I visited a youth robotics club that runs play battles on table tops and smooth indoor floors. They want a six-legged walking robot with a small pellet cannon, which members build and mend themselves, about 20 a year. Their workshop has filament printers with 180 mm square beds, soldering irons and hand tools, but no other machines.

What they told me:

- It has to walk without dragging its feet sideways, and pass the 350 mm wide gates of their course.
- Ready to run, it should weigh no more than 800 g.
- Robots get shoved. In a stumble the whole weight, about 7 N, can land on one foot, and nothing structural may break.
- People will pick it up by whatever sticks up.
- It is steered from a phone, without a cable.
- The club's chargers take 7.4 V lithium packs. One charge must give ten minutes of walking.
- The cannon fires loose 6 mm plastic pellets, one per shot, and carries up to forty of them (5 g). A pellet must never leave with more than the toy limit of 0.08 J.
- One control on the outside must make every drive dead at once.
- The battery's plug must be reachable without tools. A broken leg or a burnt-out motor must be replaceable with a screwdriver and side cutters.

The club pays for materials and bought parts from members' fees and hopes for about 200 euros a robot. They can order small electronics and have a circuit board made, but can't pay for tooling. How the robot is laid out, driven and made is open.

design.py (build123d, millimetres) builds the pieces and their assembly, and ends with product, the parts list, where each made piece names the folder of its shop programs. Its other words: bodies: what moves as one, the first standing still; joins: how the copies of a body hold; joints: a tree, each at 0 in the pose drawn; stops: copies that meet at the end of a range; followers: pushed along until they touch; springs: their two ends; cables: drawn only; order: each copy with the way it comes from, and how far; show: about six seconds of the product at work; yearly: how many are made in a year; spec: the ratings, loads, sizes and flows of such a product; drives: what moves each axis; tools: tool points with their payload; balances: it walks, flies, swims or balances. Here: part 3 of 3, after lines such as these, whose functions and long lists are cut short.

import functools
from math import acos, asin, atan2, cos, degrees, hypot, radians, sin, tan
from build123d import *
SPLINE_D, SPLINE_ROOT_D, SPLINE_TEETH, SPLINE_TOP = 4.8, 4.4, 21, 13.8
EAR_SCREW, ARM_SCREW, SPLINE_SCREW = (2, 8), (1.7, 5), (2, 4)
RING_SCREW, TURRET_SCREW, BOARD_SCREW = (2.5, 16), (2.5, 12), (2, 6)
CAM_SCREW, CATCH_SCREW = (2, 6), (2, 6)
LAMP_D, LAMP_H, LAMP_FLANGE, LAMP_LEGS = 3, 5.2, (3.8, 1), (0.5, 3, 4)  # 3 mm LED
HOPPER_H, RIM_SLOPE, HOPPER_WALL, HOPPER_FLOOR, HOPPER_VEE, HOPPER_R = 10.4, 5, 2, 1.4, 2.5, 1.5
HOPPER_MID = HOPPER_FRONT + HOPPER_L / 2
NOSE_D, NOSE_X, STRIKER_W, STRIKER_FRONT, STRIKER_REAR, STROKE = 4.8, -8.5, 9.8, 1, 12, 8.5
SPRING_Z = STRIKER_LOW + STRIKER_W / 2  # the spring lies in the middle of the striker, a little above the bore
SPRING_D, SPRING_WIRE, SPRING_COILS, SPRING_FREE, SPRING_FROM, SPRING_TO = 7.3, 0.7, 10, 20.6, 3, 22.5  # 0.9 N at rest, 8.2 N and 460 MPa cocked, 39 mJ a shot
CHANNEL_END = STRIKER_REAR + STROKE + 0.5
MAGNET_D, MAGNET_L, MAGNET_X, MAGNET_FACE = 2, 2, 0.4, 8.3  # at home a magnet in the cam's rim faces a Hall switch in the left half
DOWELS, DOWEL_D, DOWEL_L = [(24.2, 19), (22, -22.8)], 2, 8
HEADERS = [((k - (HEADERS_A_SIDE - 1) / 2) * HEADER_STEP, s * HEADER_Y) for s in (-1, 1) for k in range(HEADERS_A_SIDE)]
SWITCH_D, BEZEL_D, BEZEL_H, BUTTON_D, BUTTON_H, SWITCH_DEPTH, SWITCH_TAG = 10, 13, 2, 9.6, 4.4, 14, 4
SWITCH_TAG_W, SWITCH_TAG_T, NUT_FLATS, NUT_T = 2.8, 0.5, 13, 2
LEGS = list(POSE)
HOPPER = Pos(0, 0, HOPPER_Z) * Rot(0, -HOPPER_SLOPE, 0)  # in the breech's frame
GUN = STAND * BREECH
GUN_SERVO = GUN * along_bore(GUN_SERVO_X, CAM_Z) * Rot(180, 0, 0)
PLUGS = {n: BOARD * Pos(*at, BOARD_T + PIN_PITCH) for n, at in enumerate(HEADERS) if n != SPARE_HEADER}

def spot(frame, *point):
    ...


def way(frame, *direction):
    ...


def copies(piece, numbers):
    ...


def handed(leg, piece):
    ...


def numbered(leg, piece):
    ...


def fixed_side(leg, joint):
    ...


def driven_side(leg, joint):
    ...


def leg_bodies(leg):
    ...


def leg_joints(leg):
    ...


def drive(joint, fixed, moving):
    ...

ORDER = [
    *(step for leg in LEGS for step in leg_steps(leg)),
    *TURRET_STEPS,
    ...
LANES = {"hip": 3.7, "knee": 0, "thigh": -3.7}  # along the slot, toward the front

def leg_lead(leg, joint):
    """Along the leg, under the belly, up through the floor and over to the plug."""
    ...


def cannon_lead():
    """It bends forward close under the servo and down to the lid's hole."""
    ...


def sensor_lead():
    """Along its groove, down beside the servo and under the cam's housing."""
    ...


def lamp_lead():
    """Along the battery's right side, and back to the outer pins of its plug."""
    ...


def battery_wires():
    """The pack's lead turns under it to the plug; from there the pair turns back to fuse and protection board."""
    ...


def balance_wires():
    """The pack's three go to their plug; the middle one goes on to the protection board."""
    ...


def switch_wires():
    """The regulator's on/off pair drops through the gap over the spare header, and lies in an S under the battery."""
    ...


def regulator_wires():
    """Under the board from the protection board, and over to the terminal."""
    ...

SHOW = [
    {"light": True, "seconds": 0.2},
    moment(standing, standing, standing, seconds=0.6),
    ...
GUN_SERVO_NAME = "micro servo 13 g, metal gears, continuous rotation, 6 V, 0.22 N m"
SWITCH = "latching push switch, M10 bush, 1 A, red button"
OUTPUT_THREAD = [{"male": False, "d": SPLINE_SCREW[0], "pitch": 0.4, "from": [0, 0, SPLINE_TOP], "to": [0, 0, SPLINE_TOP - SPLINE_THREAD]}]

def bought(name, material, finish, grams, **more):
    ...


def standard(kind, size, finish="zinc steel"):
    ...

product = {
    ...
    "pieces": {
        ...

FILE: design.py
        "Cannon servo output": bought(GUN_SERVO_NAME, "aluminium", "aluminium", 0.7, threads=OUTPUT_THREAD),
        "Horn": bought("single-arm horn for a 21-tooth spline", "acetal (POM)", "black plastic", 0.3),
        "Cam horn": bought("single-arm horn for a 21-tooth spline, arm snipped short", "acetal (POM)", "black plastic", 0.2),
        "Ear screw": standard("TAPPING ", EAR_SCREW),
        "Arm screw": standard("TAPPING ", ARM_SCREW),
        "Spline screw": standard("ISO7045 M", SPLINE_SCREW),  # set with a threadlocker that is safe for plastics, as is the cam's
        "Cam screw": standard("ISO7045 M", CAM_SCREW),
        "Catch screw": standard("TAPPING ", CATCH_SCREW),
        "Ring screw": standard("WOOD ", RING_SCREW),
        "Turret screw": standard("TAPPING ", TURRET_SCREW),
        "Board screw": standard("TAPPING ", BOARD_SCREW),
        "Dowel": standard("ISO2338 ", (DOWEL_D, DOWEL_L), "steel"),
        "Foot sleeve": bought("adhesive-lined shrink tube 12 mm, 22 long", "rubber", "black rubber", 0.7),
        "Pellet detent": bought("airsoft hop-up nub 3 x 5", "silicone", "black rubber", 0.05),
        "Cam magnet": standard("MAGNET ", (MAGNET_D, MAGNET_L), "nickel"),
        "Home sensor": bought("Hall switch A3144, TO-92S, 4.5 to 24 V, open collector", "PA6-GF30", "black plastic", 0.1),
        "Visor lamp": {"bought": f"LED {LAMP_D}", "finish": "green plastic"},
        "Leg tie": bought("black cable tie 2.5 x 100, weatherproof nylon", "PA6", "black plastic", 0.2),
        "Battery tie": bought("releasable cable tie 2.5 x 160, nylon, 80 N", "PA6", "black plastic", 0.4),
        "Servo header": bought("pin header 1x3, 2.54 mm pitch, straight", "brass", "yellow plastic", 0.18),
        "Terminal": bought("screw terminal MKDS 1,5/3-5,08, 17.5 A", "PA6", "green plastic", 4),
        "Servo plug": bought("JR plug, 3 poles, 3 A", "PA6", "black plastic", 0.4),  # a bare header doesn't key it; 6 V is the middle pin, so turned round it does no harm
        "Regulator": bought("UBEC step-down regulator module, 7.4 V to 6 V, 12 A, 20 A peak, with on/off lead", "FR4", "grey plastic", 20),
        "Fuse holder": bought("in-line holder with mini blade fuse 32 V 15 A", "PVC", "black plastic", 5),
        "Battery protection board": bought("2S lithium protection board (BMS), 20 A, against deep discharge and short circuit", "FR4", "green plastic", 4),
        "Battery": bought("lithium polymer battery pack 2S 7.4 V 850 mAh 30C", "lithium polymer", "black plastic", 48),
        "Battery plug": bought("XT30 plug and socket, 2 poles, keyed, 15 A, 30 A peak", "PA6", "yellow plastic", 2),
        "Balance plug": bought("JST XH balance plug and socket, 3 poles, keyed", "PA6", "white plastic", 0.6),
        "Switch receptacle": bought("insulated flag receptacle for a 2.8 x 0.5 blade", "PA6", "white plastic", 0.3),
        "Switch body": bought(SWITCH, "PA6", "black plastic", 2.5, threads=[{"male": True, "d": SWITCH_D, "pitch": 0.75, "from": [0, 0, 0], "to": [0, 0, -SWITCH_DEPTH]}]),
        "Switch button": bought(SWITCH, "PA6", "red plastic", 0.5),
        "Switch nut": bought("panel nut M10x0.75", "brass", "nickel", 1.1, threads=[{"male": False, "d": SWITCH_D, "pitch": 0.75, "from": [0, 0, 0], "to": [0, 0, NUT_T]}]),
    },
    "bodies": {
        "body": ["Ring-1"],
        **{name: parts for leg in LEGS for name, parts in leg_bodies(leg).items()},
        "cam": ["Cam-1", "Cam magnet-1", "Cannon servo output-1", "Cam horn-1", "Cam screw-1"],
        "striker": ["Striker-1"],
    },
    "joins": [
        ["Lid catch-1", "Ring-1", "snap"],
        ["Muzzle pin-1", "Barrel-1", "snap"],
        *([numbered(leg, "Foot sleeve"), handed(leg, "shin"), "glue"] for leg in LEGS),
        *([numbered(leg, "Leg tie"), handed(leg, "hip block"), "tie"] for leg in LEGS),
        *([tie, held, "tie"] for tie in copies("Battery tie", (1, 2)) for held in ("Lid-1", "Battery-1")),
        ["Barrel-1", "Left breech-1", "glue"],  # barrel and hopper are glued on the left only, so that the right half still comes off
        ["Hopper-1", "Left arm-1", "glue"],
        ["Left arm-1", "Left breech-1", "glue"],
        ["Right arm-1", "Right breech-1", "glue"],
        ["Hopper cover-1", "Hopper-1", "glue"],
        ["Cam magnet-1", "Cam-1", "glue"],
        ["Home sensor-1", "Left breech-1", "glue"],
        *([part, "Lid-1", "glue"] for part in ("Visor window-1", "Visor lamp-1")),
        *([unit, "Tub-1", "glue"] for unit in ("Regulator-1", "Battery protection board-1")),  # double-sided tape, which peels off for a change
        ["Fuse holder-1", "Battery protection board-1", "glue"],  # as is this
        ["Terminal-1", "Controller board-1", "solder"],
        *([f"Servo header-{n + 1}", "Controller board-1", "solder"] for n in range(len(HEADERS))),
        *([f"Servo plug-{k + 1}", f"Servo header-{n + 1}", "press"] for k, n in enumerate(PLUGS)),  # sprung contacts that pull off by hand
        *([flag, "Switch body-1", "press"] for flag in copies("Switch receptacle", (1, 2))),  # as are these
    ],
    "joints": [
        *(joint for leg in LEGS for joint in leg_joints(leg)),
        {"name": "cannon", "type": "hinge", "on": "body", "moves": "cam", "at": spot(GUN_SERVO, 0, 0, SPLINE_TOP), "axis": way(GUN_SERVO, 0, 0, 1)},
        {"name": "striker", "type": "slide", "on": "body", "moves": "striker", "at": spot(GUN, STRIKER_FRONT, 0, SPRING_Z), "axis": way(GUN, 1, 0, 0), "range": [0, CHANNEL_END - STRIKER_REAR]},
    ],
    "stops": [{"joint": "striker", "at": end, "between": ["Striker-1", "Left breech-1"]} for end in (0, CHANNEL_END - STRIKER_REAR)],
    "followers": [{"joint": "striker", "between": ["Striker-1", "Cam-1"], "toward": -1}],
    "springs": [{"copy": "Striker spring-1", "from": ["striker", spot(GUN, SPRING_FROM, 0, SPRING_Z)], "to": ["body", spot(GUN, SPRING_TO, 0, SPRING_Z)]}],
    "drives": [
        *(drive(f"{leg} {joint}", fixed_side(leg, joint)[0], driven_side(leg, joint)[0]) for leg in LEGS for joint in ("hip", "thigh", "knee")),
        drive("cannon", "Cannon servo case-1", "Cannon servo output-1"),
    ],
    "tools": [{"on": "Hopper-1", "at": spot(GUN * HOPPER, HOPPER_MID, 0, HOPPER_H / 2), "payload_kg": 0.005}],  # up to forty pellets, which aren't drawn
    "balances": True,  # it walks and lifts its feet: four stay on the floor, and it has no tilt or foot sensor

    # 7.4 V from the battery (25 A at most): plug (15 A, 30 A peak), 15 A fuse in the red wire, protection board (20 A), regulator; all in 18 AWG.
    # It gives 3 A in walking, and for a moment 14 A (16 A when nearly flat) if all 19 servos start at once. The balance plug gives the protection board each cell's voltage.
    # The switch carries only the regulator's on/off signal. It is the stop: off, the 6 V rail and every drive are dead.
    # 6 V, 12 A (20 A peak) from the regulator to the board's terminal, and by its planes to the headers: 3 A in walking, 15.5 A at most.
    # 5.3 V, 0.3 A from that rail through a diode to the Wi-Fi module, whose own 3.3 V feeds the two PWM chips and the board's green lamp.
    # The yellow wire brings the battery's voltage to the module's analogue input. The module lights the visor's lamp (8 mA) while the drives are live, and blinks it when the battery is low.
    # Each servo holds its driver, takes 0.8 A at most, and has its own lead to a header: the left legs and the cannon on the first PWM chip, the right legs on the second.
    # A leg servo holds its potentiometer too. The cannon's has none: the home sensor (6 V, 9 mA) tells an input of the module when the cam has made one turn, and it stops there, uncocked.
    # If power fails within a shot, the module finds the cam off home at the next start, blinks the lamp, and turns the cam only on a command to fire.
    # The servo leads' spare length, which lies coiled beside the plugs and clear of the aerial, is left out
    "cables": [*(core for leg in LEGS for joint in LANES for core in leg_lead(leg, joint)), *cannon_lead(), *sensor_lead(), *lamp_lead(), *battery_wires(), *balance_wires(), *switch_wires(), *regulator_wires()],
    "order": ORDER,
    "show": SHOW,
    "spec": {
        "grams": 700,
        "volts": 7.4,
        "loads": [{"on": "Foot sleeve-3", "newtons": 7, "way": [0, 0, 1]}],  # the whole weight on one foot, in a stumble: the prints must bear it, while the servo gives way from 3.6 N until other feet land
    },
}
